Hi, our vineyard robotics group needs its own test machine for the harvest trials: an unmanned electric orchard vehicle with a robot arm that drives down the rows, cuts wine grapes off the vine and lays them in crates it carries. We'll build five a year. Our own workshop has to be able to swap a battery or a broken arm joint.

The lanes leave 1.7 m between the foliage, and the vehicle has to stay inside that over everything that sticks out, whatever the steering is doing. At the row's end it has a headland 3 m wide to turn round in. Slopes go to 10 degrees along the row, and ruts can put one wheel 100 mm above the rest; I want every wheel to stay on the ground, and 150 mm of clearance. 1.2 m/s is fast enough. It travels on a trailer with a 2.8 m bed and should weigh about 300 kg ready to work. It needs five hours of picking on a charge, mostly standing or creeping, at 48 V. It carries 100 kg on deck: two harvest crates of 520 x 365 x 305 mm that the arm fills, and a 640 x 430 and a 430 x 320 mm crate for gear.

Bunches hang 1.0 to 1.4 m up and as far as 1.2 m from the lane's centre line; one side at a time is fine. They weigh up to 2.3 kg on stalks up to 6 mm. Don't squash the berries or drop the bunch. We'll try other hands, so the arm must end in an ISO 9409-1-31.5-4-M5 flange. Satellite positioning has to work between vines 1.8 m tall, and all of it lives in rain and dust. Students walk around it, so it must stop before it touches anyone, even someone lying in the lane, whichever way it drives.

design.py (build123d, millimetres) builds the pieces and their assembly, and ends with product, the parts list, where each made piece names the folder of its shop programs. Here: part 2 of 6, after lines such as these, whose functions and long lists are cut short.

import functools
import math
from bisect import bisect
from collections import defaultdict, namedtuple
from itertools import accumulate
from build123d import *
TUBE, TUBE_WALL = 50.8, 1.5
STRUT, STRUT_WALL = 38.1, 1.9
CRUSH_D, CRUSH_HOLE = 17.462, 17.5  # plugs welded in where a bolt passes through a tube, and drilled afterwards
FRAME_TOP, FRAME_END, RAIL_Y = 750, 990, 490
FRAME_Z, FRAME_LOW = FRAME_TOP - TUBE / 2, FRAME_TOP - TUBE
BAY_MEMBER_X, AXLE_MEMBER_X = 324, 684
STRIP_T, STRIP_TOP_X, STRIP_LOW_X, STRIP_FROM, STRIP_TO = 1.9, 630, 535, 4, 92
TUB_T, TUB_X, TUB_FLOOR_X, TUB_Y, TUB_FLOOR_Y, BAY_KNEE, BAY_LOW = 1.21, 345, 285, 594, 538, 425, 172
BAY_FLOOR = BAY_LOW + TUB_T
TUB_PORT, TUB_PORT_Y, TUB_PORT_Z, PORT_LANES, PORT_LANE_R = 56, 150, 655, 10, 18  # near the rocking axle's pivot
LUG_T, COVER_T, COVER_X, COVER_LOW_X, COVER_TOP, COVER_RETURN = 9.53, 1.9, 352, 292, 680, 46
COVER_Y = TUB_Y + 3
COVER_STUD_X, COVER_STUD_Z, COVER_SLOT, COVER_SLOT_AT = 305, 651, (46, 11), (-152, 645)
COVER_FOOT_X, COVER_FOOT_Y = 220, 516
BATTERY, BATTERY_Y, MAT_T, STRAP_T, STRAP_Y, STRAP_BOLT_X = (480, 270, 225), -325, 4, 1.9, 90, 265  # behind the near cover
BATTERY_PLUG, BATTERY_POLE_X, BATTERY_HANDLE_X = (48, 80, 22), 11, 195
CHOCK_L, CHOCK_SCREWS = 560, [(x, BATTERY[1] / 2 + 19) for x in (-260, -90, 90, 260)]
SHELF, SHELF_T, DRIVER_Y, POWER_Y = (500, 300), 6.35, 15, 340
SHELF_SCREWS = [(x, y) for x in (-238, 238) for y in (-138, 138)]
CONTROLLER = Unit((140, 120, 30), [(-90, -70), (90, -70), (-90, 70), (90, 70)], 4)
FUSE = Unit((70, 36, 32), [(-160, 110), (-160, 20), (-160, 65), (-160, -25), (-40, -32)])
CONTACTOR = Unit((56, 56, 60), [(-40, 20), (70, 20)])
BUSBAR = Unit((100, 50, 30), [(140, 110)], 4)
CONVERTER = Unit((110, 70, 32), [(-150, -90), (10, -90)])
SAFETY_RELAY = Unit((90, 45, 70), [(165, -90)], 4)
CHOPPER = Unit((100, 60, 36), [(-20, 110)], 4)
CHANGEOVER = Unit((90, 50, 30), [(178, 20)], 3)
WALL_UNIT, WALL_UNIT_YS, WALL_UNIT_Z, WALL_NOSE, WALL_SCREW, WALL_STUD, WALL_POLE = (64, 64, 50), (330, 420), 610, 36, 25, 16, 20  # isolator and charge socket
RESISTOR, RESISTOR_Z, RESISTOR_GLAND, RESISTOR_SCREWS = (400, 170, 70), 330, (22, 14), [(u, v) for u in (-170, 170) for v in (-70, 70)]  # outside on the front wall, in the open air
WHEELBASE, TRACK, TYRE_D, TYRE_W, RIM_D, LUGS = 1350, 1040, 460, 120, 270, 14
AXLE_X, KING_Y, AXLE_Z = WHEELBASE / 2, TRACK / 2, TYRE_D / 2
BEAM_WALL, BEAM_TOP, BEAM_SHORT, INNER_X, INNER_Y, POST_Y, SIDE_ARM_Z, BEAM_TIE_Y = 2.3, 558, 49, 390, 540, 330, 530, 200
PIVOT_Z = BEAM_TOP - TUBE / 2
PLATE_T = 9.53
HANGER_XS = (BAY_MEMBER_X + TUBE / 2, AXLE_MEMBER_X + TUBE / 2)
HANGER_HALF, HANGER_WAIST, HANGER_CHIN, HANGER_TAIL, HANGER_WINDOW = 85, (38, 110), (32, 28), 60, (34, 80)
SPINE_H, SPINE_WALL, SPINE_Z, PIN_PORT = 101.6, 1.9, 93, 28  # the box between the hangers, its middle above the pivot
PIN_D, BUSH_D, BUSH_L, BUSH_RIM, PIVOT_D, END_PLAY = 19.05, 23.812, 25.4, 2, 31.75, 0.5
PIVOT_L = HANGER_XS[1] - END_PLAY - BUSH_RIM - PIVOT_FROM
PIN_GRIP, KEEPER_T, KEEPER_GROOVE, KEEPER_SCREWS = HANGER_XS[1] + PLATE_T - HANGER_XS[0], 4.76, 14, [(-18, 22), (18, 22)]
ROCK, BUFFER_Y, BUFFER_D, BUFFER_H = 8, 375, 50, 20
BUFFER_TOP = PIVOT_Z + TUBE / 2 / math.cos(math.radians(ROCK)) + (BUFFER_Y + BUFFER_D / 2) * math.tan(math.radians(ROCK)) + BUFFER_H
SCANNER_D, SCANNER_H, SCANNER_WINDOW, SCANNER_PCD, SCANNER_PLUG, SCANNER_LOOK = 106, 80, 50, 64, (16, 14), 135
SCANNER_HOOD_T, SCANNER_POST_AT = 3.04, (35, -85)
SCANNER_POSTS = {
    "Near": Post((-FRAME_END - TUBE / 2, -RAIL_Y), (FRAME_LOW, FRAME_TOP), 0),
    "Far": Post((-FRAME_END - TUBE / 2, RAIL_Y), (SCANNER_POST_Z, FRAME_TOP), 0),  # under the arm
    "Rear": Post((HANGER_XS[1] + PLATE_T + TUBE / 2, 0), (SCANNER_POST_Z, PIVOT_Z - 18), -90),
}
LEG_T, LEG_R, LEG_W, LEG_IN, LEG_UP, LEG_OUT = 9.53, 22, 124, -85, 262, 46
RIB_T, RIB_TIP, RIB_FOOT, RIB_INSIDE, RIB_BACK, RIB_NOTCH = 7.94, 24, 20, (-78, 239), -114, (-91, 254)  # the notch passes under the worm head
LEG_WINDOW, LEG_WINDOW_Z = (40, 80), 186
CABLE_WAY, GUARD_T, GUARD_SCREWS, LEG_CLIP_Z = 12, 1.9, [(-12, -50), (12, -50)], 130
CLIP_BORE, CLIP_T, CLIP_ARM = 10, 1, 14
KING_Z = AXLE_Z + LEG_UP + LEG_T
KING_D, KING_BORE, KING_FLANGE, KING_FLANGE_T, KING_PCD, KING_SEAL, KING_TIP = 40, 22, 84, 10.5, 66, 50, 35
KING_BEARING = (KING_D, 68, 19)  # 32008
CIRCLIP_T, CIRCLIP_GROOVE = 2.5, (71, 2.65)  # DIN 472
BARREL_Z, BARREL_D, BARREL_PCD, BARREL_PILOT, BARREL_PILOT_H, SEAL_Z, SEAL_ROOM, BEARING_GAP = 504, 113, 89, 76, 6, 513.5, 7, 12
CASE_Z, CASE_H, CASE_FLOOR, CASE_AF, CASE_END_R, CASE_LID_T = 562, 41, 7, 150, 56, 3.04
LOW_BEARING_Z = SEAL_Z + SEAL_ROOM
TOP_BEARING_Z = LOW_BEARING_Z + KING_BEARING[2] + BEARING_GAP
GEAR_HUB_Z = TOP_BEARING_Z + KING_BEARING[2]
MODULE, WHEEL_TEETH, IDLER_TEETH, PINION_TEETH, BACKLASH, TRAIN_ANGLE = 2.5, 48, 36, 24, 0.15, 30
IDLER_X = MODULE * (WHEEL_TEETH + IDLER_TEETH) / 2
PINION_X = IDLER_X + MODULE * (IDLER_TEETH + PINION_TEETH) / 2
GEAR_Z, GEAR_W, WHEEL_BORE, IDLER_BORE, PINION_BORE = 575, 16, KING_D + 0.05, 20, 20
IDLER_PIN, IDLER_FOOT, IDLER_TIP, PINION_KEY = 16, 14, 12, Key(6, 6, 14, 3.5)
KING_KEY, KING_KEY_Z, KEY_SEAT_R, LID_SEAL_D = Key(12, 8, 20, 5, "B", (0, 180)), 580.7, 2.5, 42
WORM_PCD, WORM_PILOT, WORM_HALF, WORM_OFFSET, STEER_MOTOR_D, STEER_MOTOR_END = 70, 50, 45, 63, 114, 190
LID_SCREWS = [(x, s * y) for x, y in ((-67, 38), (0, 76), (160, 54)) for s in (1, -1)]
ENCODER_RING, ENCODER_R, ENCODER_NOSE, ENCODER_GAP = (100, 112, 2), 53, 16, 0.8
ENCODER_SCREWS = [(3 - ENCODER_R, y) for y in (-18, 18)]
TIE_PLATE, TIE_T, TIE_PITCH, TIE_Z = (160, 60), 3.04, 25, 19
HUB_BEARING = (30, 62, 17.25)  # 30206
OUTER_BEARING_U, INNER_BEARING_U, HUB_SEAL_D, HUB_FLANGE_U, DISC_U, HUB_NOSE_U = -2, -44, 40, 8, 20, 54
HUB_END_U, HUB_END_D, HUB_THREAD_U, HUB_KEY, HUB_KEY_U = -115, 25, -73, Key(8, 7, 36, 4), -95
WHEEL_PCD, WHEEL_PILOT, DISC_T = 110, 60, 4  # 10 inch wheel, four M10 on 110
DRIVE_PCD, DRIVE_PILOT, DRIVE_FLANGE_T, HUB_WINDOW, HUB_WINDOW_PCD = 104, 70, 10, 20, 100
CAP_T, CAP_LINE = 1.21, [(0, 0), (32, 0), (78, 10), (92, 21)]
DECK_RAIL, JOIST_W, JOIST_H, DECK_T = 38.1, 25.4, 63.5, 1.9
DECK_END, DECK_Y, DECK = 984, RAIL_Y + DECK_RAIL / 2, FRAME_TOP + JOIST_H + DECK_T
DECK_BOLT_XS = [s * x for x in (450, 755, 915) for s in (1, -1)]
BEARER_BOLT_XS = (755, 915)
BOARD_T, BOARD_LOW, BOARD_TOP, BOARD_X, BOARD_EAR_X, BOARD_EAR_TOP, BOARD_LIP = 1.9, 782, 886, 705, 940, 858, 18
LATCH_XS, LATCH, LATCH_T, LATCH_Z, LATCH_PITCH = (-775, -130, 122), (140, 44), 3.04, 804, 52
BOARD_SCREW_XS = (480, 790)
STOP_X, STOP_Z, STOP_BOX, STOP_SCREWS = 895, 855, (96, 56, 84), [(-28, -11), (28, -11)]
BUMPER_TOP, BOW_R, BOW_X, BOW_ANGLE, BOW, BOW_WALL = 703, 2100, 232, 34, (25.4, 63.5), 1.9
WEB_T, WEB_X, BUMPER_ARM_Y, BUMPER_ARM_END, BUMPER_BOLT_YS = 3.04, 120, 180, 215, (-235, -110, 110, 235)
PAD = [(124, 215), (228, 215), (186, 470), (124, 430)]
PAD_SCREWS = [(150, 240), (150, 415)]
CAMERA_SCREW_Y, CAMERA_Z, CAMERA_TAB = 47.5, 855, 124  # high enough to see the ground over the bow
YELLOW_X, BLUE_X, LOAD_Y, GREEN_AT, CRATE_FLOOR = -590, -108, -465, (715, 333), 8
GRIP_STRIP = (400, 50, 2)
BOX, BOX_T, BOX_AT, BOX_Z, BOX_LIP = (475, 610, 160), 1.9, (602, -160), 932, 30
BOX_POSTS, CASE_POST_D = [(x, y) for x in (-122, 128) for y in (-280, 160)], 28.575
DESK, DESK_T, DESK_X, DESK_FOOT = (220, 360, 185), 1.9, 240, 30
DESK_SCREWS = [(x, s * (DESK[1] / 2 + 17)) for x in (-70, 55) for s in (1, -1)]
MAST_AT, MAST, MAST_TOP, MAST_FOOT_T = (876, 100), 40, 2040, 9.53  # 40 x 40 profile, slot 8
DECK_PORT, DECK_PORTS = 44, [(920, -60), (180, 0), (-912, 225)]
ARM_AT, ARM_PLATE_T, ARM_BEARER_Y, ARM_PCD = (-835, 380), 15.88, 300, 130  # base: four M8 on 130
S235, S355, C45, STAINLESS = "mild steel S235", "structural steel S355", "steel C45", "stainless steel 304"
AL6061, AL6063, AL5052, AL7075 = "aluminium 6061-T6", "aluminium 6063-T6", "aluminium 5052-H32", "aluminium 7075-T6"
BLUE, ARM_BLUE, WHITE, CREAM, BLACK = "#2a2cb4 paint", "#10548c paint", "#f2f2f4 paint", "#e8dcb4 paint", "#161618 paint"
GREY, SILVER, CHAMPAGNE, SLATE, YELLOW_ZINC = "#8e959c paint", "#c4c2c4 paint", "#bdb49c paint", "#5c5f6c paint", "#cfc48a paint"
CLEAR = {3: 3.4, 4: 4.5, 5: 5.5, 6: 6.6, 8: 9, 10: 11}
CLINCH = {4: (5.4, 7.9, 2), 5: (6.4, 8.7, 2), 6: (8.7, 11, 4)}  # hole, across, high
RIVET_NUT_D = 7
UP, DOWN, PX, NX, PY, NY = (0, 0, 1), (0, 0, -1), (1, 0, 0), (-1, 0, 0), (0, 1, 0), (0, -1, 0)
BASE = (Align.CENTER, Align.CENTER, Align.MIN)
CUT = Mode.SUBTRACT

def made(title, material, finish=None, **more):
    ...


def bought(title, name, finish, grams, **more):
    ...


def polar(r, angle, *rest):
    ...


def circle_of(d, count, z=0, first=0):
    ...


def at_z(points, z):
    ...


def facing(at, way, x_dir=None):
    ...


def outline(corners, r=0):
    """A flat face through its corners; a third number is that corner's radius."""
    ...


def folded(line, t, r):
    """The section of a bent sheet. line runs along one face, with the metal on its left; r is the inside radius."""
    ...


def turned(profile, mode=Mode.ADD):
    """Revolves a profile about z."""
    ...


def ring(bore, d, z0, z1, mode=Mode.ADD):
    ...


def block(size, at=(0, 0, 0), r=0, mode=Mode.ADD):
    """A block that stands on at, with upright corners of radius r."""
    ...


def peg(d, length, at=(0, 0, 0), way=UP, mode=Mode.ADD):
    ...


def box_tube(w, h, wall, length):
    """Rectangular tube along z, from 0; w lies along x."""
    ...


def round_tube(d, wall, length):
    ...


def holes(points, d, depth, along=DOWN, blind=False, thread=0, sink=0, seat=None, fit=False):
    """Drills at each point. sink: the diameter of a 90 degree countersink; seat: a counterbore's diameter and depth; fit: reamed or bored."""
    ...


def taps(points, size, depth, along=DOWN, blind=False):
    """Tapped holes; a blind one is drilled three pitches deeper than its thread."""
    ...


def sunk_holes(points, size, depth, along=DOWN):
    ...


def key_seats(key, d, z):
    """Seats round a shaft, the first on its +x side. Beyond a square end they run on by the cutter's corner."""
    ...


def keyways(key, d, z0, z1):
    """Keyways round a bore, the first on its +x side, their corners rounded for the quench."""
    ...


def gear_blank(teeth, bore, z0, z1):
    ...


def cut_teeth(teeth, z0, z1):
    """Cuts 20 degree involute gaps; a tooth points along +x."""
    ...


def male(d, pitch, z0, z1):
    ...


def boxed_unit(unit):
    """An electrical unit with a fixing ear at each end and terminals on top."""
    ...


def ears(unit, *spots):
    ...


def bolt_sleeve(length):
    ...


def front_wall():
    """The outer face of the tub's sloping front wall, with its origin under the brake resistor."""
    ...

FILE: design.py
@made("Bay tub", S235, BLACK)
def make_bay_tub():
    side = [(TUB_FLOOR_X, BAY_LOW), (TUB_X, BAY_KNEE), (TUB_X, FRAME_LOW)]
    slope = math.dist(*side[:2])
    with BuildPart() as p:
        extrude(Plane.XZ * folded([(-x, z) for x, z in side[::-1]] + side, TUB_T, 1.5), TUB_Y, both=True)
        for sy in (1, -1):
            block((2 * TUB_X, 100, 10), (0, sy * (TUB_FLOOR_Y + 50), BAY_LOW - 1), mode=CUT)
            for sx in (1, -1):
                up = Vector(sx * (TUB_X - TUB_FLOOR_X), 0, BAY_KNEE - BAY_LOW).normalized()
                wall = Plane(origin=(sx * TUB_FLOOR_X, 0, BAY_LOW), x_dir=up, z_dir=up.cross(Vector(PY)))
                wedge = [(4, TUB_FLOOR_Y), (14, TUB_FLOOR_Y), (slope - 10, TUB_Y), (slope - 10, TUB_Y + 5), (4, TUB_Y + 5)]
                extrude(wall * outline([(s, sy * y) for s, y in wedge]), 4, both=True, mode=CUT)
            peg(TUB_PORT, 2 * TUB_X, (-TUB_X, sy * TUB_PORT_Y, TUB_PORT_Z), PX, CUT)
        for y in WALL_UNIT_YS:
            for d, aside in ((WALL_NOSE + 1, 0), (CLEAR[5], WALL_SCREW), (CLEAR[5], -WALL_SCREW)):
                peg(d, TUB_T, (-TUB_X, y + aside, WALL_UNIT_Z), PX, CUT)
        peg(PIN_PORT, TUB_T, (TUB_X, 0, PIVOT_Z), NX, CUT)
        with BuildSketch(front_wall()):
            Circle(RESISTOR_GLAND[0] / 2 + 0.5)
            with Locations(*RESISTOR_SCREWS):
                Circle(CLEAR[5] / 2)
        extrude(amount=2 * TUB_T, both=True, mode=CUT)
        with BuildSketch(Plane.XY.offset(BAY_LOW)):
            with Locations(*[(x, y + shelf_y) for x, y in SHELF_SCREWS for shelf_y in (DRIVER_Y, POWER_Y)], *battery_bolts()):
                Circle(CLEAR[6] / 2)
        extrude(amount=TUB_T, mode=CUT)
        holes([(x, y, BAY_FLOOR) for x in (-COVER_FOOT_X, COVER_FOOT_X) for y in (-COVER_FOOT_Y, COVER_FOOT_Y)], CLINCH[6][0], TUB_T, fit=True)
    return p.part


def battery_bolts():
    return [(s * x, BATTERY_Y + s * y) for x, y in [(STRAP_BOLT_X, -STRAP_Y), (STRAP_BOLT_X, STRAP_Y), *CHOCK_SCREWS] for s in (-1, 1)]


@bought("Grommet {0}", "open grommet for a {0} mm hole", "black rubber", 12, material="rubber EPDM")
def make_grommet(hole, t):
    r = hole / 2
    with BuildPart() as p:
        turned([(r - 3, -3), (r + 2, -3), (r + 2, 0), (r, 0), (r, t), (r + 2, t), (r + 2, t + 3), (r - 3, t + 3)])
    return p.part


@bought("Blanking plug", "closed grommet for a 28 mm hole", "black rubber", 5, material="rubber EPDM")
def make_blanking_plug():
    """Shuts the hole through which the pivot pin is driven out."""
    r = PIN_PORT / 2
    with BuildPart() as p:
        turned([(0, -2), (r + 1.5, -2, 1), (r + 1.5, 0), (r, 0), (r, TUB_T), (r + 3, TUB_T), (r + 3, TUB_T + 2), (0, TUB_T + 2)])
    return p.part


@made("Cover lug", S235, BLACK)
def make_cover_lug():
    reach = TUB_X - TUB_T - COVER_STUD_X
    with BuildPart() as p:
        extrude(outline([(-16, -16, 6), (reach, -36), (reach, 36), (-16, 16, 6)]), LUG_T)
        taps([(0, 0, LUG_T)], 8, LUG_T)
    return p.part


@made("Bay cover", AL5052, CHAMPAGNE)
def make_bay_cover():
    r, foot_y = 2.5, TUB_FLOOR_Y + 4
    flat_x = COVER_X - COVER_T - r
    up = Vector(0, foot_y - COVER_Y, BAY_KNEE - BAY_LOW)
    chin = Plane(origin=(0, -foot_y, BAY_LOW), x_dir=PX, z_dir=Vector(PX).cross(up))
    with BuildPart() as p:
        section = folded([(COVER_RETURN - foot_y, BAY_LOW), (-foot_y, BAY_LOW), (-COVER_Y, BAY_KNEE), (-COVER_Y, COVER_TOP)], COVER_T, r)
        extrude(Plane.YZ * section, flat_x - 3, both=True)
        for s in (1, -1):
            line = [(s * (flat_x - 4), -COVER_Y), (s * (COVER_X - COVER_T), -COVER_Y), (s * (COVER_X - COVER_T), COVER_RETURN - COVER_Y)]
            extrude(Plane.XY.offset(COVER_TOP) * folded(line[::-s], COVER_T, r), COVER_TOP - BAY_KNEE - 30, dir=DOWN)
            taper = [(COVER_LOW_X, 4), (COVER_LOW_X, 12), (flat_x - 3, up.length - 10), (COVER_X, up.length - 10), (COVER_X, 4)]
            extrude(chin * outline([(s * x, y) for x, y in taper]), 4, both=True, mode=CUT)
            block((100, 120, 12), (s * (COVER_LOW_X + 50), -foot_y, BAY_LOW - 4), mode=CUT)
            peg(CLEAR[8], COVER_T, (s * COVER_STUD_X, -COVER_Y, COVER_STUD_Z), NY, CUT)
            peg(CLEAR[6] + 1, COVER_T, (s * COVER_FOOT_X, -COVER_FOOT_Y, BAY_LOW), DOWN, CUT)
        with BuildSketch(Plane.XZ.offset(COVER_Y)):
            with Locations(COVER_SLOT_AT):
                SlotOverall(*COVER_SLOT, rotation=90)
        extrude(amount=COVER_T, mode=CUT)
    return p.part


@bought("Battery", "LiFePO4 battery 48 V 80 Ah, with protection board, thermistor, handles and socket, 150 A, IP65", "#30343a plastic", 36000)
def make_battery():
    h = BATTERY[2]
    with BuildPart() as p:
        block(BATTERY, r=12)
        block(BATTERY_PLUG, (0, 0, h - 10), r=3, mode=CUT)
        for s in (1, -1):
            extrude(Plane.YZ.offset(s * BATTERY_HANDLE_X) * folded([(-48, h), (-48, h + 26), (48, h + 26), (48, h)], 10, 8), 10, both=True)
    return p.part


@bought("Battery plug", "keyed two-pole battery plug 175 A with latch", "#9a9a9e plastic", 150)
def make_battery_plug():
    with BuildPart() as p:
        block(BATTERY_PLUG, r=3)
        for s in (1, -1):
            peg(12, 8, (s * BATTERY_POLE_X, 0, BATTERY_PLUG[2]))
    return p.part


@made("Battery mat", "rubber EPDM", "black rubber")
def make_battery_mat():
    with BuildPart() as p:
        block((BATTERY[0], BATTERY[1], MAT_T), r=12)
    return p.part


@made("Battery strap", S235, "zinc steel")
def make_battery_strap():
    x, top = BATTERY[0] / 2 + 3, MAT_T + BATTERY[2]
    with BuildPart() as p:
        side = [(x, top), (x, 0), (STRAP_BOLT_X + 14, 0)]
        extrude(Plane.XZ * folded([(-a, b) for a, b in side[::-1]] + side, STRAP_T, 2.5), 18, both=True)
        holes([(s * STRAP_BOLT_X, 0, STRAP_T) for s in (1, -1)], CLINCH[6][0], STRAP_T, fit=True)
    return p.part


@made("Battery chock", S235, "zinc steel")
def make_battery_chock():
    """Also stiffens the tub's floor from wall to wall."""
    y = BATTERY[1] / 2 + 0.2 + STRAP_T
    with BuildPart() as p:
        extrude(Plane.YZ * folded([(y - STRAP_T, 45), (y - STRAP_T, 0), (y + 28, 0)], STRAP_T, 2.5), CHOCK_L / 2, both=True)
        holes(at_z(CHOCK_SCREWS, STRAP_T), CLINCH[6][0], STRAP_T, fit=True)
    return p.part


def shelf(*units):
    with BuildPart() as p:
        block((*SHELF, SHELF_T), r=6)
        taps(at_z(SHELF_SCREWS, SHELF_T), 6, SHELF_T)
        taps(at_z([q for unit in units for q in ears(unit)], SHELF_T), 4, SHELF_T)
    return p.part


@made("Heat sink plate", AL5052)
def make_heat_sink_plate():
    return shelf(CONTROLLER)


@made("Power plate", AL5052)
def make_power_plate():
    return shelf(FUSE, CONTACTOR, BUSBAR, CONVERTER, SAFETY_RELAY, CHOPPER, CHANGEOVER)


@bought("Motor controller", "dual brushless motor controller 48 V, 2 x 40 A, CAN, brake output, safe torque off input, IP65", "#2c2c30 paint", 480)
def make_motor_controller():
    return boxed_unit(CONTROLLER)


@bought("Fuse holder {0} A", "covered fuse holder with {0} A 80 V bolt-in fuse", "black plastic", 90)
def make_fuse_holder(amps):
    return boxed_unit(FUSE)


def wall_unit(nose, rows=1):
    """A unit that sits behind a wall, with its nose through it and rows of two studs at its back."""
    block(WALL_UNIT, (0, 0, -WALL_UNIT[2]), r=6)
    peg(WALL_NOSE, nose)
    for row in range(rows):
        for s in (1, -1):
            peg(12, 6, (s * WALL_STUD, row * WALL_POLE, -WALL_UNIT[2]), DOWN)
    taps([(s * WALL_SCREW, 0, 0) for s in (1, -1)], 5, 10, blind=True)


@bought("Isolator", "two-pole battery isolator switch 60 V 200 A, panel mount, IP65", "#b82020 plastic", 200)
def make_isolator():
    with BuildPart() as p:
        wall_unit(8, 2)
        block((10, 32, 20), (0, 0, 8), r=4)
    return p.part


@bought("Charge socket", "charge socket 48 V 30 A with its own fuse and a cap, IP65", "black plastic", 150)
def make_charge_socket():
    with BuildPart() as p:
        wall_unit(18)
    return p.part


@bought("Contactor", "sealed contactor 100 A with precharge resistor, 24 V coil", "black plastic", 260)
def make_contactor():
    return boxed_unit(CONTACTOR)


@bought("Busbar", "two-pole covered busbar 150 A with branch fuses", "black plastic", 220)
def make_busbar():
    return boxed_unit(BUSBAR)


@bought("Converter {0} V", "isolated DC-DC converter 48 V to {0} V, 200 W, IP65", "aluminium", 380)
def make_converter(volts):
    return boxed_unit(CONVERTER)


@bought("Safety relay", "two-channel safety relay 24 V with radio stop, edge and scanner inputs and four outputs, IP65", "#e0c020 plastic", 250)
def make_safety_relay():
    return boxed_unit(SAFETY_RELAY)


@bought("Brake chopper", "brake chopper for a 48 V bus, clamps at 59 V, 60 A, IP65", "#2c2c30 paint", 260)
def make_brake_chopper():
    return boxed_unit(CHOPPER)


@bought("Brake resistor", "brake resistor 1 ohm, 1500 W continuous, two clad elements in a slotted guard, with thermal switch and gland, IP65", BLACK, 3800)
def make_brake_resistor():
    """z points away from the wall."""
    w, d, h = RESISTOR
    with BuildPart() as p:
        block(RESISTOR)
        fillet(p.edges().filter_by(Axis.X).group_by(Axis.Z)[-1], 4)
        block((w - 3, d - 3, h - 13.5), (0, 0, 12), mode=CUT)
        with Locations((0, 0, h / 2 + 5)):
            with GridLocations(24, 0, 16, 1):
                Box(8, d, h - 30, mode=CUT)
        for s in (1, -1):
            block((w - 2, 60, 30), (0, s * 39, h / 2 - 10))
        peg(*RESISTOR_GLAND, way=DOWN)
        taps(at_z(RESISTOR_SCREWS, 0), 5, 8, UP, blind=True)
    return p.part


@bought("Changeover", "ideal-diode changeover 12 V 20 A: the first input has priority, and neither feeds the other, IP65", "#2c2c30 paint", 140)
def make_changeover():
    return boxed_unit(CHANGEOVER)


# ======== Scanners ========


@bought("Safety scanner", "outdoor safety laser scanner, 275 degrees, 4 m switchable fields, 24 V 7 W, two safety outputs, IP67", "black plastic", 1150)
def make_safety_scanner():
    """Hangs from z = 0 and looks along x; its window is below its body, and blind only at the back."""
    r, low = SCANNER_D / 2, -SCANNER_H - SCANNER_WINDOW
    with BuildPart() as p:
        turned([(0, 0), (r, 0, 2), (r, -SCANNER_H, 3), (r - 5, -SCANNER_H), (r - 14, low + 4), (r - 11, low + 4), (r - 11, low, 1.5), (0, low)])
        block((24, 44, SCANNER_WINDOW), (20 - r, 0, low), r=6)
        peg(*SCANNER_PLUG)
        taps(circle_of(SCANNER_PCD, 4, first=45), 5, 9, blind=True)
    return p.part


@made("Scanner hood", S235, BLACK)
def make_scanner_hood():
    """Carries a scanner, and keeps rain and sun off its window."""
    (x, y), half = SCANNER_POST_AT, TUBE / 2
    with BuildPart() as p:
        with BuildSketch():
            Circle(SCANNER_D / 2 + 3)
            add(outline([(x + half, y - half - 4, 3), (x + half, y + half, 20), (SCANNER_D / 2, 0), (-SCANNER_PCD / 2, 0), (x - half - 4, y - half - 4, 6)]))
            Circle(SCANNER_PLUG[0] / 2 + 1, mode=CUT)
            with PolarLocations(SCANNER_PCD / 2, 4):
                Circle(CLEAR[5] / 2, mode=CUT)
        extrude(amount=SCANNER_HOOD_T)
    return p.part


@made("{0} scanner post", S235, BLACK)
def make_scanner_post(where):
    low, high = SCANNER_POSTS[where].zs
    with BuildPart() as p:
        box_tube(TUBE, TUBE, TUBE_WALL, high - low)
    return p.part


# ======== Axles ========


def cross_tube(wall, half, post_y):
    with BuildPart() as p:
        box_tube(TUBE, TUBE, wall, 2 * half)
        holes([(TUBE / 2, 0, half)], 32, TUBE, NX)
        holes([(0, TUBE / 2, half + s * post_y) for s in (1, -1)], CRUSH_HOLE, TUBE, NY)
    return p.part


@made("Axle beam", S355, BLUE)
def make_axle_beam():
    return cross_tube(BEAM_WALL, KING_Y - BEAM_SHORT, POST_Y)


@made("Inner tube", S235, BLUE)
def make_inner_tube():
    return cross_tube(TUBE_WALL, INNER_Y, RAIL_Y)


@made("Side arm", S235, BLUE)
def make_side_arm():
    with BuildPart() as p:
        box_tube(STRUT, STRUT, STRUT_WALL, AXLE_X - BEAM_SHORT - INNER_X - TUBE / 2)
    return p.part


@made("Axle post", S235, BLACK)
def make_axle_post():
    with BuildPart() as p:
        box_tube(STRUT, STRUT, STRUT_WALL, FRAME_LOW - BEAM_TOP - PLATE_T)
    return p.part


@made("Post foot", S235, BLACK)
def make_post_foot():
    with BuildPart() as p:
        block((STRUT + 6, STRUT + 6, PLATE_T), r=5)
        taps([(0, 0, PLATE_T)], 8, PLATE_T)
    return p.part


def barrel_screws(z):
    return [polar(BARREL_PCD / 2, a, z) for a in (TRAIN_ANGLE, 180 - TRAIN_ANGLE, 180 + TRAIN_ANGLE, -TRAIN_ANGLE)]


@bought("Beam tie", "cable tie 9 mm, 300 long", "black plastic", 4, material="PA6")
def make_beam_tie():
    """Holds a corner's three cables to the side of the axle beam; x is across the beam."""
    with BuildPart() as p:
        for t, mode in ((1.5, Mode.ADD), (0, CUT)):
            h = TUBE / 2 + t
            extrude(outline([(h, -h), (h, h), (-h, h), (-h - 9, 17 + t / 2), (-h - 9, -8 - t / 2), (-h, -h)], 0.5 + t), 9, dir=UP, mode=mode)
    return p.part


def hanger_plate(below):
    """The pivot is its origin; the window airs the spine."""
    side = [(HANGER_CHIN[0], -below, 6), (*HANGER_WAIST, 60), (HANGER_HALF, FRAME_LOW - PIVOT_Z, 4), (HANGER_HALF, FRAME_TOP - 8 - PIVOT_Z, 4)]
    extrude(outline(side + [(-x, y, r) for x, y, r in side[::-1]]), PLATE_T)
    block((*HANGER_WINDOW, PLATE_T), (0, SPINE_Z, 0), r=12, mode=CUT)


@made("Outer hanger", S355, BLUE)
def make_outer_hanger():
    """Its tail carries the rear scanner's post."""
    with BuildPart() as p:
        hanger_plate(HANGER_TAIL)
        holes([(0, 0, PLATE_T)], PIN_D + 0.05, PLATE_T, sink=PIN_D + 1, fit=True)
        taps(at_z(KEEPER_SCREWS, PLATE_T), 6, PLATE_T)
    return p.part


@made("Inner hanger", S355, BLUE)
def make_inner_hanger():
    with BuildPart() as p:
        hanger_plate(HANGER_CHIN[1])
        holes([(0, 0, 0)], PIN_D + 0.05, PLATE_T, UP, fit=True)
    return p.part


@made("Cradle spine", S355, BLUE)
def make_cradle_spine():
    """Ties the hangers, so that the wheels' thrust lifts one member and presses the other down, and twists neither."""
    length = HANGER_XS[1] - HANGER_XS[0] - PLATE_T
    with BuildPart() as p:
        box_tube(TUBE, SPINE_H, SPINE_WALL, length)
        holes([(0, -SPINE_H / 2, length / 2)], 8, 5, PY)  # drain
    return p.part


@made("Pivot tube", S235, BLUE)
def make_pivot_tube():
    with BuildPart() as p:
        round_tube(PIVOT_D, 4.8, PIVOT_L)
        holes([(0, 0, 0)], BUSH_D, BUSH_L + 3, UP, blind=True, fit=True)
        holes([(0, 0, PIVOT_L)], BUSH_D, BUSH_L + 3, blind=True, fit=True)
    return p.part


@made("Pivot pin", "hardened shaft steel", "steel")
def make_pivot_pin():
    r, groove = PIN_D / 2, PIN_GRIP + 5
    with BuildPart() as p:
        turned([(0, 0), (r, 0, 1), (r, PIN_GRIP), (KEEPER_GROOVE / 2, PIN_GRIP), (KEEPER_GROOVE / 2, groove), (r, groove), (r, groove + 8, 1), (0, groove + 8)])
    return p.part


@made("Keeper plate", S235, "zinc steel")
def make_keeper_plate():
    with BuildPart() as p:
        with BuildSketch():
            add(outline([(-29, KEEPER_GROOVE / 2 + 0.2), (29, KEEPER_GROOVE / 2 + 0.2), (29, 34), (-29, 34)], 3))
            with Locations(*KEEPER_SCREWS):
                Circle(CLEAR[6] / 2, mode=CUT)
        extrude(amount=KEEPER_T)
    return p.part


@made("Buffer post", S235, BLUE)
def make_buffer_post():
    with BuildPart() as p:
        turned([(0, 0), (15, 0, 1), (15, FRAME_LOW - BUFFER_TOP), (0, FRAME_LOW - BUFFER_TOP)])
        taps([(0, 0, 0)], 8, 20, UP, blind=True)
    return p.part


@bought("Buffer", "rubber buffer 50 x 20, 70 Shore, with M8 stud", "black rubber", 70, threads=male(8, 1.25, 0, 16))
def make_buffer():
    with BuildPart() as p:
        turned([(0, -BUFFER_H), (BUFFER_D / 2, -BUFFER_H), (BUFFER_D / 2, 0), (4, 0), (4, 16, 0.6), (0, 16)])
    return p.part


# ======== Steering heads ========


def circlip_grooves():
    """From and to, above the barrel's foot; the bearings' cups press the two circlips toward each other."""
    low, high, width = LOW_BEARING_Z + KING_BEARING[2] + CIRCLIP_T - BARREL_Z, TOP_BEARING_Z - CIRCLIP_T - BARREL_Z, CIRCLIP_GROOVE[1]
    return [(low - width, low), (high, high + width)]


@made("Barrel", S355, GREY)
def make_barrel():
    """The axle beam and the side arm are welded all round to two of its flats. One bore seats both bearings; the pilot ends under the gear case's floor."""
    seat, skirt, seal, top = KING_BEARING[1] / 2, KING_FLANGE / 2 + 1, SEAL_Z - BARREL_Z, CASE_Z - BARREL_Z
    with BuildPart() as p:
        turned([(skirt, 0, 0.5), (BARREL_D / 2, 0, 1), (BARREL_D / 2, top, 0.5), (BARREL_PILOT / 2 - 0.05, top), (BARREL_PILOT / 2 - 0.05, top + BARREL_PILOT_H, 0.8),
                (seat, top + BARREL_PILOT_H, 1), (seat, seal, 1), (skirt, seal)])
        for groove in circlip_grooves():
            ring(2 * seat, CIRCLIP_GROOVE[0], *groove, CUT)
        block((2 * BEAM_SHORT, 2 * BEAM_SHORT, top + BARREL_PILOT_H), mode=Mode.INTERSECT)
        taps(barrel_screws(top), 8, 15, blind=True)
    return p.part


@bought("Circlip", "internal circlip DIN 472, 68 x 2.5", "blackened steel", 19, material="spring steel", flexible=True)
def make_circlip():
    r = CIRCLIP_GROOVE[0] / 2
    with BuildPart() as p:
        with BuildSketch():
            Circle(r)
            with Locations((1.2, 0)):
                Circle(r - 4.9, mode=CUT)
            with Locations(polar(r - 4, 22), polar(r - 4, -22)):
                Circle(3.9)
                Circle(1.5, mode=CUT)
            add(outline([(0, 0), polar(2 * r, -16), polar(2 * r, 16)]), mode=CUT)
        extrude(amount=CIRCLIP_T)
    return p.part


def king_thread():
    return GEAR_Z + GEAR_W - 2 - KING_Z, GEAR_Z + GEAR_W + 10 - KING_Z


@made("Kingpin", C45, "blackened steel", threads=male(KING_D, 1.5, *king_thread()))
def make_kingpin():
    """Ends flush with the lid; both mouths are flared for the motor cable's bends."""
    seat, step, top = LOW_BEARING_Z - KING_Z, king_thread()[1], CASE_Z + CASE_H + CASE_LID_T - KING_Z
    with BuildPart() as p:
        turned([(19, 0), (KING_FLANGE / 2, 0, 0.5), (KING_FLANGE / 2, KING_FLANGE_T, 0.5), (KING_SEAL / 2, KING_FLANGE_T), (KING_SEAL / 2, seat, 0.8), (KING_D / 2, seat),
                (KING_D / 2, step, 1), (KING_TIP / 2, step), (KING_TIP / 2, top, 0.5), (16, top), (KING_BORE / 2, top - 9), (KING_BORE / 2, 14)])
        key_seats(KING_KEY, KING_D, KING_KEY_Z - KING_Z)
        taps(circle_of(KING_PCD, 4, 0, 45), 8, KING_FLANGE_T, UP)
    return p.part


def case_outline():
    corner = CASE_AF / math.sqrt(3)
    reach = math.hypot(PINION_X, corner)
    touch = polar(CASE_END_R, 90 - math.degrees(math.atan2(corner, PINION_X) - math.asin(CASE_END_R / reach)))
    with BuildSketch() as s:
        with BuildLine():
            Polyline((PINION_X + touch[0], touch[1]), *[polar(corner, a) for a in (90, 150, 210, 270)], (PINION_X + touch[0], -touch[1]))
            ThreePointArc((PINION_X + touch[0], -touch[1]), (PINION_X + CASE_END_R, 0), (PINION_X + touch[0], touch[1]))
        make_face()
        fillet([v for v in s.vertices() if v.X < 1], 10)
    return s.sketch


def two_circles(r0, x1, r1, x0=0):
    """The face that a belt round two circles on the x axis encloses."""
    angle = math.degrees(math.acos((r0 - r1) / (x1 - x0)))
    a, b = Vector(x0, 0) + Vector(polar(r0, angle)), Vector(x1, 0) + Vector(polar(r1, angle))
    c, d = Vector(b.X, -b.Y), Vector(a.X, -a.Y)
    return Face(Wire([Edge.make_three_point_arc(a, (x0 - r0, 0), d), Edge.make_line(d, c), Edge.make_three_point_arc(c, (x1 + r1, 0), b), Edge.make_line(b, a)]))


def idler_seat():
    return GEAR_Z - 1 - BUSH_RIM - CASE_Z


@made("Gear case", AL6061, GREY)
def make_gear_case():
    with BuildPart() as p:
        extrude(case_outline(), CASE_H)
        extrude(Pos(0, 0, CASE_FLOOR) * two_circles(66, PINION_X, 46), CASE_H, dir=UP, mode=CUT)
        peg(30, idler_seat(), (IDLER_X, 0, 0))
        holes([(0, 0, CASE_FLOOR)], BARREL_PILOT, CASE_FLOOR, fit=True)
        holes([(PINION_X, 0, CASE_FLOOR)], WORM_PILOT, CASE_FLOOR, fit=True)
        holes(circle_of(BARREL_PCD, 6, CASE_FLOOR), CLEAR[8], CASE_FLOOR)
        holes([(PINION_X + x, y, z) for x, y, z in circle_of(WORM_PCD, 3, CASE_FLOOR)], CLEAR[6], CASE_FLOOR)
        holes([(IDLER_X, 0, idler_seat())], IDLER_FOOT, idler_seat(), sink=IDLER_FOOT + 0.6, fit=True)
        taps(at_z(LID_SCREWS, CASE_H), 4, 10, blind=True)
        for angle in (120, -120):
            flat = Rot(0, 0, angle)
            taps([(flat * Pos(CASE_AF / 2, s * TIE_PITCH, TIE_Z)).position for s in (1, -1)], 6, 9, polar(-1, angle, 0), blind=True)
    return p.part


@made("Gear lid", AL5052, GREY)
def make_gear_lid():
    with BuildPart() as p:
        with BuildSketch():
            add(case_outline())
            with Locations((-ENCODER_R, 0)):
                Circle(ENCODER_NOSE / 2 + 0.3, mode=CUT)
            with Locations(*LID_SCREWS):
                Circle(CLEAR[4] / 2, mode=CUT)
        extrude(amount=CASE_LID_T)
        holes([(0, 0, CASE_LID_T)], LID_SEAL_D, CASE_LID_T, fit=True)
        holes(at_z(ENCODER_SCREWS, CASE_LID_T), CLINCH[4][0], CASE_LID_T, fit=True)
        holes([(IDLER_X, 0, CASE_LID_T)], IDLER_TIP, CASE_LID_T, fit=True)
    return p.part


@made("Tie plate", S235, YELLOW_ZINC)
def make_tie_plate():
    with BuildPart() as p:
        with BuildSketch():
            RectangleRounded(*TIE_PLATE, 12)
            with GridLocations(2 * TIE_PITCH, 0, 2, 1):
                Circle(CLEAR[6] / 2, mode=CUT)
            with GridLocations(62, 0, 3, 1):
                Circle(8, mode=CUT)
        extrude(amount=TIE_T)
    return p.part

@made("Steering wheel", C45)
def make_steering_wheel():
    low = GEAR_HUB_Z - GEAR_Z
    with BuildPart() as p:
        turned([(WHEEL_BORE / 2, low, 0.5), (27, low, 0.5), (27, 0, 1.5), *gear_blank(WHEEL_TEETH, WHEEL_BORE, 0, GEAR_W)[1:]])
        cut_teeth(WHEEL_TEETH, 0, GEAR_W)
        keyways(KING_KEY, KING_D, low, GEAR_W)
        holes(circle_of(80, 8, GEAR_W, 22.5), 20, GEAR_W)
    return p.part


@made("Idler", C45)
def make_idler():
    with BuildPart() as p:
        turned(gear_blank(IDLER_TEETH, IDLER_BORE, -1, GEAR_W + 1))
        cut_teeth(IDLER_TEETH, -1, GEAR_W + 1)
        holes(circle_of(52, 6, GEAR_W + 1), 16, GEAR_W + 2)
    return p.part


@made("Idler pin", C45, "blackened steel")
def make_idler_pin():
    """Pressed into the case's floor; the lid carries its other end."""
    foot, journal, tip, seat = IDLER_FOOT / 2 + 0.02, IDLER_PIN / 2 - 0.01, IDLER_TIP / 2 - 0.02, idler_seat()
    head, top = seat + BUSH_RIM + GEAR_W + 2 + END_PLAY, CASE_H + CASE_LID_T
    with BuildPart() as p:
        turned([(0, 0), (foot, 0, 0.8), (foot, seat), (journal, seat), (journal, head), (13, head, 0.3), (13, CASE_H - 0.3, 0.3), (tip, CASE_H - 0.3), (tip, top, 0.4), (0, top)])
    return p.part


@made("Pinion", C45)
def make_pinion():
    with BuildPart() as p:
        turned(gear_blank(PINION_TEETH, PINION_BORE, -1, GEAR_W + 1))
        cut_teeth(PINION_TEETH, -1, GEAR_W + 1)
        keyways(PINION_KEY, PINION_BORE, -1, GEAR_W + 1)
    return p.part


STEER_UNIT = "brushless motor 48 V 150 W at 750 rpm, with self-locking 50:1 worm gearbox"


@bought("Steering motor", STEER_UNIT, GREY, 3600)
def make_steering_motor():
    flange_y = -76
    with BuildPart() as p:
        turned([(0, -WORM_HALF), (48, -WORM_HALF), (62, -WORM_HALF + 12), (62, WORM_HALF - 12), (48, WORM_HALF), (0, WORM_HALF)])
        peg(WORM_PILOT - 0.06, 2 * WORM_HALF + 8, (0, 0, -WORM_HALF - 4))
        peg(84, 160, (WORM_OFFSET, flange_y, 0), PY)
        extrude(Plane.XZ.offset(-flange_y) * outline([(WORM_OFFSET, -66, 6), (WORM_OFFSET + 74, -66, 18), (WORM_OFFSET + 74, 66, 18), (WORM_OFFSET, 66, 6)]), 150, dir=PY)
        peg(136, 12, (WORM_OFFSET, flange_y, 0), NY)
        with Locations(facing((WORM_OFFSET, flange_y - 12, 0), NY)):
            motor = STEER_MOTOR_END + flange_y - 12
            seam = lambda r, z, w: [(r, z), (r - 2, z), (r - 2, z + w), (r, z + w)]
            can = [(52, 0), *seam(52, 16, 3), (52, 34), (STEER_MOTOR_D / 2, 38), *seam(STEER_MOTOR_D / 2, 46, 2), (STEER_MOTOR_D / 2, motor, 6)]
            add(Solid.revolve(Plane.XZ * outline([(0, 0), *can, (0, motor)]), 360, Axis.Z))
        for x, z, _ in circle_of(120, 4, first=45):
            peg(9, 5, (WORM_OFFSET + x, flange_y - 12, z), NY)
        for s in (1, -1):
            peg(28.2, 20, (0, 0, s * (WORM_HALF + 4)), (0, 0, -s), CUT)
            taps(circle_of(WORM_PCD, 6, s * WORM_HALF, TRAIN_ANGLE), 6, 12, (0, 0, -s), blind=True)
    return p.part


@bought("Steering motor shaft", STEER_UNIT, "steel", 170)
def make_steering_motor_shaft():
    with BuildPart() as p:
        turned([(0, CASE_Z - 16 - GEAR_Z), (14, CASE_Z - 16 - GEAR_Z), (14, -1), (PINION_BORE / 2 - 0.015, -1), (PINION_BORE / 2 - 0.015, GEAR_W + 0.5, 0.5), (0, GEAR_W + 0.5)])
        block((PINION_KEY.h, PINION_KEY.w, PINION_KEY.length), ((PINION_BORE + PINION_KEY.h) / 2 - PINION_KEY.depth, 0, 1))
        taps([(0, 0, GEAR_W + 0.5)], 8, 16, blind=True)
    return p.part


@bought("Steering encoder", "absolute magnetic read head with O-ring, 14 bit, 12 V, IP67", "black plastic", 25)
def make_steering_encoder():
    with BuildPart() as p:
        block((16, 48, 3), (2 - ENCODER_R, 0, 0), r=5)
        peg(ENCODER_NOSE + 6, 7, (-ENCODER_R, 0, 0))
        peg(ENCODER_NOSE, CASE_Z + CASE_H + CASE_LID_T - GEAR_Z - GEAR_W - ENCODER_RING[2] - ENCODER_GAP, (-ENCODER_R, 0, 0), DOWN)
        holes(at_z(ENCODER_SCREWS, 3), CLEAR[4], 3)
    return p.part


@bought("Steering encoder ring", "absolute magnetic scale ring 100 x 112 x 2, on a steel back", "blackened steel", 25)
def make_steering_encoder_ring():
    with BuildPart() as p:
        ring(*ENCODER_RING[:2], 0, ENCODER_RING[2])
    return p.part


# ======== Wheel ends ========


@made("Leg", S355, BLACK)
def make_leg():
    """x along the vehicle, y outboard, the axle on the y axis."""
    half = LEG_W / 2
    with BuildPart() as p:
        extrude(Plane.YZ * folded([(LEG_IN, 0), (LEG_IN, LEG_UP), (LEG_OUT, LEG_UP)], LEG_T, LEG_R), half, both=True)
        peg(LEG_W, LEG_T, (0, LEG_IN, 0), NY)
        with BuildSketch(Plane.XZ.offset(-LEG_IN)):
            Circle(DRIVE_PILOT / 2 + 0.4)
            with Locations((0, LEG_WINDOW_Z)):
                SlotOverall(LEG_WINDOW[1], LEG_WINDOW[0], rotation=90)  # the cable way runs out in it, well below the bend
        extrude(amount=LEG_T, mode=CUT)
        for s in (1, -1):
            extrude(Pos(0, 0, LEG_UP) * outline([(s * half, RIB_TIP), (s * half, LEG_OUT), (s * (half - 30), LEG_OUT)]), LEG_T, mode=CUT)
        block((CABLE_WAY, -LEG_IN + 20, LEG_UP), (0, LEG_IN / 2 - 10, LEG_WINDOW_Z), mode=CUT)  # the motor cable lies sunk in it
        peg(CABLE_WAY, LEG_T, (0, 0, LEG_UP), mode=CUT)
        taps(at_z(GUARD_SCREWS, LEG_UP), 4, LEG_T, UP)
        taps([(CLIP_ARM, LEG_IN - LEG_T, LEG_CLIP_Z)], 4, LEG_T, PY)
        holes([(x, LEG_IN, z) for x, z, _ in circle_of(DRIVE_PCD, 4)], CLEAR[8], LEG_T, NY)
        sunk_holes(circle_of(KING_PCD, 4, LEG_UP, 45), 8, LEG_T, UP)
    return p.part


@made("Leg rib", S355, BLACK)
def make_leg_rib():
    """One on each edge makes the leg a channel, from the kingpin's flange round the bend to the hub. x runs outboard, y up from the axle."""
    (inside, under), top, back = RIB_INSIDE, LEG_UP + LEG_T, LEG_IN - LEG_T
    with BuildPart() as p:
        extrude(outline([(RIB_TIP, top), (RIB_NOTCH[0], top, 10), (*RIB_NOTCH, 10), (RIB_BACK, RIB_NOTCH[1] - 28, 30), (RIB_BACK, RIB_FOOT + 90, 100), (back - 1, RIB_FOOT), (LEG_IN + 1, RIB_FOOT),
                         (inside, RIB_FOOT + 50, 100), (inside, under, 39), (RIB_TIP - 24, under, 25), (RIB_TIP, LEG_UP - 4)]), RIB_T)
    return p.part


@made("Cable guard", STAINLESS)
def make_cable_guard():
    """Shuts the leg's cable way against what the tyre carries round"""
    side = [(13, 12, 4), (13, -36, 2), (18, -41, 2), (18, LEG_IN + LEG_R + 1, 3)]
    with BuildPart() as p:
        with BuildSketch():
            add(outline(side + [(-x, y, r) for x, y, r in side[::-1]]))
            with Locations(*GUARD_SCREWS):
                Circle(CLEAR[4] / 2, mode=CUT)
        extrude(amount=GUARD_T)
    return p.part


@made("Hub carrier", AL6061, BLACK)
def make_hub_carrier():
    seat, nose, flange = HUB_BEARING[1] / 2, HUB_FLANGE_U - 1, LEG_IN + 14
    with BuildPart() as p:
        turned([(DRIVE_PILOT / 2, LEG_IN, 0.6), (LEG_W / 2, LEG_IN, 0.5), (LEG_W / 2, flange, 0.5), (39, flange), (39, nose, 1), (seat, nose, 1), (seat, OUTER_BEARING_U - HUB_BEARING[2]),
                (seat - 4, OUTER_BEARING_U - HUB_BEARING[2]), (seat - 4, INNER_BEARING_U), (seat, INNER_BEARING_U), (seat, LEG_IN + 6, 0.6), (DRIVE_PILOT / 2, LEG_IN + 6)])
        taps(circle_of(DRIVE_PCD, 4, LEG_IN), 8, flange - LEG_IN, UP)
    return p.part


def hub_thread():
    return HUB_THREAD_U, INNER_BEARING_U - HUB_BEARING[2] + 2


@made("Hub", C45, "blackened steel", threads=male(HUB_BEARING[0], 1.5, *hub_thread()))
def make_hub():
    r, flange = HUB_BEARING[0] / 2, WHEEL_PCD / 2 + 11
    with BuildPart() as p:
        turned([(0, HUB_END_U), (HUB_END_D / 2, HUB_END_U, 1), (HUB_END_D / 2, HUB_THREAD_U), (r, HUB_THREAD_U, 1), (r, OUTER_BEARING_U), (HUB_SEAL_D / 2, OUTER_BEARING_U, 0.8),
                (HUB_SEAL_D / 2, HUB_FLANGE_U), (flange, HUB_FLANGE_U, 0.5), (flange, DISC_U, 0.5), (WHEEL_PILOT / 2 - 0.05, DISC_U), (WHEEL_PILOT / 2 - 0.05, DISC_U + 6, 1),
                (14, DISC_U + 6), (14, HUB_NOSE_U, 0.5), (0, HUB_NOSE_U)])
        key_seats(HUB_KEY, HUB_END_D, HUB_KEY_U)
        taps(circle_of(WHEEL_PCD, 4, DISC_U), 10, DISC_U - HUB_FLANGE_U)
        for first in (30, 60):
            holes(circle_of(HUB_WINDOW_PCD, 4, DISC_U, first), HUB_WINDOW, DISC_U - HUB_FLANGE_U)
        taps([(0, 0, HUB_NOSE_U)], 10, 18, blind=True)
    return p.part


DRIVE_UNIT = "brushless motor 48 V 750 W at 3000 rpm, with 40:1 planetary gearbox, encoder and spring brake"


@bought("Wheel motor", DRIVE_UNIT, BLACK, 4740)
def make_wheel_motor():
    face = LEG_IN - LEG_T
    with BuildPart() as p:
        turned([(20.1, LEG_IN + 5), (DRIVE_PILOT / 2 - 0.02, LEG_IN + 5, 0.6), (DRIVE_PILOT / 2 - 0.02, face), (LEG_W / 2, face), (LEG_W / 2, face - DRIVE_FLANGE_T), (42, face - DRIVE_FLANGE_T),
                (42, LEG_IN - 95), (38, LEG_IN - 95), (38, LEG_IN - 215, 4), (0, LEG_IN - 215), (0, HUB_END_U - 8), (20.1, HUB_END_U - 8)])
        block((80, 80, 90), (0, 0, LEG_IN - 185), r=10)
        holes(circle_of(DRIVE_PCD, 4, face), CLEAR[8], DRIVE_FLANGE_T)
    return p.part


@bought("Wheel motor output", DRIVE_UNIT, "steel", 260)
def make_wheel_motor_output():
    with BuildPart() as p:
        ring(HUB_END_D + 0.02, 40, HUB_END_U - 8, LEG_IN + 7)
        keyways(HUB_KEY, HUB_END_D, HUB_END_U, LEG_IN + 7)
    return p.part


WHEEL_UNIT = "wheel: 10 inch steel rim, four holes on 110, with 460 x 120 lug tyre"
BEAD_R, BEAD_U = 127, 48


@bought("Rim", WHEEL_UNIT, "#c8c4c0 paint", 2000)
def make_rim():
    lip, well = RIM_D / 2, BEAD_R - 10
    with BuildPart() as p:
        turned([(WHEEL_PILOT / 2, DISC_U), (70, DISC_U), (100, 2), (well, 2), (well, -BEAD_U - 4, 2), (lip, -BEAD_U - 4, 1), (lip, -BEAD_U), (BEAD_R, -BEAD_U), (BEAD_R, -30), (well + 3, -24), (well + 3, 24), (BEAD_R, 30),
                (BEAD_R, BEAD_U), (lip, BEAD_U), (lip, BEAD_U + 7, 2.5), (well, BEAD_U + 7, 2.5), (well, 2 + DISC_T), (101.5, 2 + DISC_T), (71.5, DISC_U + DISC_T), (WHEEL_PILOT / 2, DISC_U + DISC_T)])
        holes(circle_of(WHEEL_PCD, 4, DISC_U + DISC_T), CLEAR[10], DISC_T)
    return p.part


@bought("Tyre", WHEEL_UNIT, "black rubber", 3400, material="rubber NR")
def make_tyre():
    r, w, lip = TYRE_D / 2, TYRE_W / 2, RIM_D / 2 + 0.5
    spun = lambda half: Solid.revolve(Plane.XZ * outline(half + [(a, -b, *c) for a, b, *c in half[::-1]]), 360, Axis.Z)
    crest = [(r - 25, -8), (r - 3, -8), (r - 0.2, 22), (r - 6, w - 12), (r - 15, w), (r - 44, w), (r - 46, w - 8), (r - 25, w - 20)]
    bar = Solid.extrude(Face(Wire.make_polygon([(x, 0.8 * (z - 22) - 10, z) for x, z in crest])), Vector(0, 20, 0))
    with BuildPart() as p:
        add(spun([(BEAD_R, BEAD_U), (lip, BEAD_U), (lip + 30, w + 1, 40), (r - 19, w - 12, 20)]))
        add([lug.rotate(Axis.Z, (k + turn) * 360 / LUGS) for k in range(LUGS) for turn, lug in ((0, bar), (0.5, bar.mirror(Plane.XY)))])
        add(spun([(BEAD_R - 1, BEAD_U - 12), (lip + 4, BEAD_U - 8), (lip + 30, w - 8), (r - 40, w - 18), (r - 27, w - 30)]), mode=CUT)
    return p.part


@made("Hub cap", AL5052, "#b4b0b4 paint")
def make_hub_cap():
    with BuildPart() as p:
        revolve(Plane.XZ * folded([*CAP_LINE[:0:-1], (CLEAR[10] / 2, 0)], CAP_T, 12), Axis.Z)
    return p.part


@made("Cap boss", AL6061, BLACK)
def make_cap_boss():
    with BuildPart() as p:
        turned([(CLEAR[10] / 2, 0), (28, 0), (28, 6, 2), (CLEAR[10] / 2, 6)])
    return p.part


# ======== Deck ========


def board_screws():
    """Where a side board is screwed to its rail, in the near board's x."""
    return [x + k * LATCH_PITCH for x in LATCH_XS for k in (-1, 0, 1)], BOARD_SCREW_XS


@made("Deck rail", AL6063, BLACK)
def make_deck_rail():
    with BuildPart() as p:
        box_tube(DECK_RAIL, JOIST_H, 2.3, 2 * DECK_END)
        holes([(0, JOIST_H / 2, DECK_END + x) for x in DECK_BOLT_XS], CRUSH_HOLE, JOIST_H, NY)
        holes([(-DECK_RAIL / 2, LATCH_Z - FRAME_TOP - JOIST_H / 2, DECK_END + x) for xs in board_screws() for x in xs], RIVET_NUT_D, 3, PX, sink=RIVET_NUT_D + 1.1)
    return p.part


@made("Deck sleeve", AL6063, BLACK)
def make_deck_sleeve():
    with BuildPart() as p:
        bolt_sleeve(JOIST_H)
    return p.part


@made("Joist", AL6063, BLACK)
def make_joist():
    with BuildPart() as p:
        box_tube(JOIST_W, JOIST_H, 1.5, 2 * RAIL_Y - DECK_RAIL)
        holes([(JOIST_W / 2, 0, 60)], 5, 5, NX)  # weld vent
    return p.part


BEARER_FROM = AXLE_MEMBER_X + JOIST_W / 2


@made("Bearer", AL6063, BLACK)
def make_bearer():
    """Carries the arm's plate or the mast's foot"""
    with BuildPart() as p:
        box_tube(DECK_RAIL, JOIST_H, 2.3, DECK_END - JOIST_W - BEARER_FROM)
        holes([(0, JOIST_H / 2, x - BEARER_FROM) for x in BEARER_BOLT_XS], CRUSH_HOLE, JOIST_H, NY)
    return p.part


def arm_bolts():
    return [(-x, y) for x in BEARER_BOLT_XS for y in (ARM_BEARER_Y, RAIL_Y)]


def mast_bolts():
    return [(x, MAST_AT[1]) for x in BEARER_BOLT_XS]


def deck_bolts():
    return [(x, y) for x in DECK_BOLT_XS for y in (-RAIL_Y, RAIL_Y) if (x, y) not in arm_bolts()]


def box_posts():
    return [(BOX_AT[0] + x, BOX_AT[1] + y) for x, y in BOX_POSTS]


@made("Deck plate", AL5052, BLACK)
def make_deck_plate():
    with BuildPart() as p:
        with BuildSketch():
            RectangleRounded(2 * DECK_END, 2 * DECK_Y - 1, 4)
            with Locations(*deck_bolts(), *arm_bolts(), *mast_bolts()):
                Circle(CLEAR[8] / 2, mode=CUT)
            with Locations(*box_posts(), *[(DESK_X + x, y) for x, y in DESK_SCREWS]):
                Circle(CLEAR[6] / 2, mode=CUT)
            with Locations(ARM_AT, *DECK_PORTS):
                Circle(DECK_PORT / 2, mode=CUT)
        extrude(amount=DECK_T)
    return p.part


@made("Grip strip", "rubber EPDM", "black rubber")
def make_grip_strip():
    """Two under each crate keep it from sliding on a slope."""
    with BuildPart() as p:
        block(GRIP_STRIP, r=5)
    return p.part


@made("Side board", AL5052, BLACK)
def make_side_board():
    """As it stands on the near side, its inner face on y = 0."""
    with BuildPart() as p:
        extrude(Plane.YZ * folded([(0, BOARD_LOW), (0, BOARD_TOP), (-BOARD_LIP, BOARD_TOP)], BOARD_T, 2.5), BOARD_X, both=True)
        with BuildSketch(Plane.XZ):
            with Locations((0, (BOARD_LOW + BOARD_EAR_TOP) / 2)):
                RectangleRounded(2 * BOARD_EAR_X, BOARD_EAR_TOP - BOARD_LOW, 5)
        extrude(amount=BOARD_T)
        with BuildSketch(Plane.XZ):
            with Locations(*[(x, LATCH_Z) for xs in board_screws() for x in xs], *[(s * STOP_X + x, STOP_Z + z) for s in (1, -1) for x, z in STOP_SCREWS]):
                Circle(CLEAR[5] / 2)
        extrude(amount=BOARD_T, mode=CUT)
    return p.part


@made("Board plate", AL5052, SILVER)
def make_board_plate():
    with BuildPart() as p:
        with BuildSketch():
            RectangleRounded(*LATCH, 3)
            with GridLocations(LATCH_PITCH, 0, 3, 1):
                Circle(CLEAR[5] / 2, mode=CUT)
        extrude(amount=LATCH_T)
    return p.part


STOP_UNIT = "emergency stop box, 40 mm mushroom, two NC contacts, IP65"


@bought("Stop box", STOP_UNIT, "#f0a428 plastic", 160)
def make_stop_box():
    w, deep, h = STOP_BOX
    with BuildPart() as p:
        block((w, h, deep), r=7)
        fillet(p.edges().group_by(Axis.Z)[-1], 4)
        taps(at_z(STOP_SCREWS, 0), 5, 10, UP, blind=True)
    return p.part


@bought("Stop mushroom", STOP_UNIT, "#c01818 plastic", 30)
def make_stop_mushroom():
    with BuildPart() as p:
        revolve(Plane.XZ * outline([(0, 0), (14, 0), (14, 12), (21, 14), (21, 26, 8), (0, 28)]), Axis.Z)
    return p.part


# ======== Bumpers ========


def bow_band(inner, outer, angle=BOW_ANGLE):
    """The plan of a band along the bow, between two offsets from its centre line."""
    at = lambda offset, a: Vector(BOW_X - BOW_R, 0) + Vector(polar(BOW_R + offset, a))
    arcs = [Edge.make_three_point_arc(*(at(o, a) for a in (-angle / 2, 0, angle / 2))) for o in (inner, outer)]
    return Face(Wire([*arcs, *(Edge.make_line(at(inner, a), at(outer, a)) for a in (-angle / 2, angle / 2))]))


@made("Bumper bow", AL6063, BLACK)
def make_bumper_bow():
    with BuildPart() as p:
        with BuildSketch(Plane.XZ.rotated((0, 0, -BOW_ANGLE / 2))):
            with Locations((BOW_R, -BOW[1] / 2)):
                RectangleRounded(*BOW, 2 * BOW_WALL)
                RectangleRounded(BOW[0] - 2 * BOW_WALL, BOW[1] - 2 * BOW_WALL, BOW_WALL, mode=CUT)
        revolve(axis=Axis.Z, revolution_arc=BOW_ANGLE)
    return p.part


@bought("Safety edge", "rubber safety edge 50 x 14, 8k2, self-adhesive", "black rubber", 500, material="rubber EPDM")
def make_safety_edge():
    inner = BOW_R + BOW[0] / 2
    with BuildPart() as p:
        section = outline([(inner, -56), (inner + 14, -56, 8), (inner + 14, -7, 8), (inner, -7)])
        revolve(Plane.XZ.rotated((0, 0, -BOW_ANGLE / 2)) * section, Axis.Z, BOW_ANGLE)
    return p.part


@made("Bumper web", AL5052, BLACK)
def make_bumper_web():
    with BuildPart() as p:
        with BuildSketch():
            add(bow_band(-160, BOW[0] / 2 - 5))
            split(bisect_by=Plane.YZ.offset(WEB_X))
            for s in (1, -1):
                add(outline([(WEB_X + 16, s * 15), (BOW_X - 28, s * 15), (BOW_X - 32, s * 140), (WEB_X + 16, s * 140)], 12), mode=CUT)
                add(outline([(WEB_X + 12, s * 462, 4), (WEB_X + 36, s * 478, 4), (WEB_X + 12, s * 570, 2)]), mode=CUT)
        extrude(amount=WEB_T)
        holes([(x, s * y, WEB_T) for x, y in PAD_SCREWS for s in (1, -1)], CLINCH[5][0], WEB_T, fit=True)
    return p.part


@made("{0} bumper pad", AL5052, lambda end: BLACK if end == "Front" else "#b8b8c8 paint", folder="bumper_pad")
def make_bumper_pad(end):
    with BuildPart() as p:
        with BuildSketch():
            add(outline(PAD, 6))
            with Locations(*PAD_SCREWS):
                Circle(CLEAR[5] / 2, mode=CUT)
        extrude(amount=STRIP_T)
    return p.part


@made("Bumper arm", AL6063, BLACK)
def make_bumper_arm():
    with BuildPart() as p:
        box_tube(STRUT, STRUT, 3, BUMPER_ARM_END - PLATE_T)
    return p.part


@made("Bumper flange", AL6061, BLACK)
def make_bumper_flange():
    """Its tab carries the driving camera."""
    eye = CAMERA_Z - FRAME_Z
    side = [(BUMPER_BOLT_YS[-1] + 20, -TUBE / 2), (BUMPER_BOLT_YS[-1] + 20, TUBE / 2), (CAMERA_TAB / 2, TUBE / 2), (CAMERA_TAB / 2, eye + 14)]
    with BuildPart() as p:
        extrude(outline(side + [(-x, y) for x, y in side[::-1]], 6), PLATE_T)
        block((CAMERA_TAB - 32, eye - TUBE / 2 - 24, PLATE_T), (0, (eye + TUBE / 2) / 2 - 8, 0), r=10, mode=CUT)
        taps([(y, 0, PLATE_T) for y in BUMPER_BOLT_YS], 8, PLATE_T)
        sunk_holes([(s * CAMERA_SCREW_Y, eye, 0) for s in (1, -1)], 4, PLATE_T, UP)
    return p.part


@bought("Depth camera", "stereo depth camera 124 x 29 x 26, GMSL2 with 12 V over its coax, to 15 m, 3 W, IP65", "#38383c paint", 120)
def make_depth_camera():
    with BuildPart() as p:
        block((124, 29, 26), r=12)
        for x in (-47, -12, 12, 47):
            peg(12, 1, (x, 0, 26), DOWN, CUT)
        taps([(s * CAMERA_SCREW_Y, 0, 0) for s in (1, -1)], 4, 8, UP, blind=True)
    return p.part


# ======== Crates and what they hold ========


def crate(size, bays, open_rows=0):
    """A ribbed stacking crate. bays: panels along x and along y; open_rows: rows of panels that are mesh."""
    w, d, h = size
    rib, post, band, row = 10, 48, 45, h * 0.29
    with BuildPart() as p:
        block((w - 2 * rib, d - 2 * rib, h), r=16)
        for z, t in ((0, 14), (row, 4), (2 * row, 4), (h - band, 5), (h - 12, 12)):
            block((w - (0 if t > 4 else 4), d - (0 if t > 4 else 4), t), (0, 0, z), r=24)
        uprights = [[-length / 2 + post + (length - 2 * post) * k / n for k in range(n + 1)] for length, n in zip((w, d), bays)]
        for axis, lines in enumerate(uprights):
            corner_ribs, rim_ribs = [lines[0] - 20, lines[-1] + 20], [(a + b) / 2 for a, b in zip(lines, lines[1:])]
            for spots, z in ((lines + corner_ribs, 0), (rim_ribs, h - band)):
                with Locations(*[((u, 0, z), (0, u, z))[axis] for u in spots]):
                    Box(*((5, d - 2), (w - 2, 5))[axis], h - z, align=BASE)
        block((w - 2 * rib - 6, d - 2 * rib - 6, h), (0, 0, CRATE_FLOOR), r=13, mode=CUT)
        for axis, lines in enumerate(uprights if open_rows else ()):
            spots = [(a + (b - a) * (k + 1) / 5, row * (j + half / 2.5) + 18) for a, b in zip(lines, lines[1:]) for k in range(4) for j in range(open_rows) for half in (0, 1)]
            with Locations(*[((u, 0, z), (0, u, z))[axis] for u, z in spots]):
                Box(*((10, d), (w, 10))[axis], 27, align=BASE, mode=CUT)
    return p.part
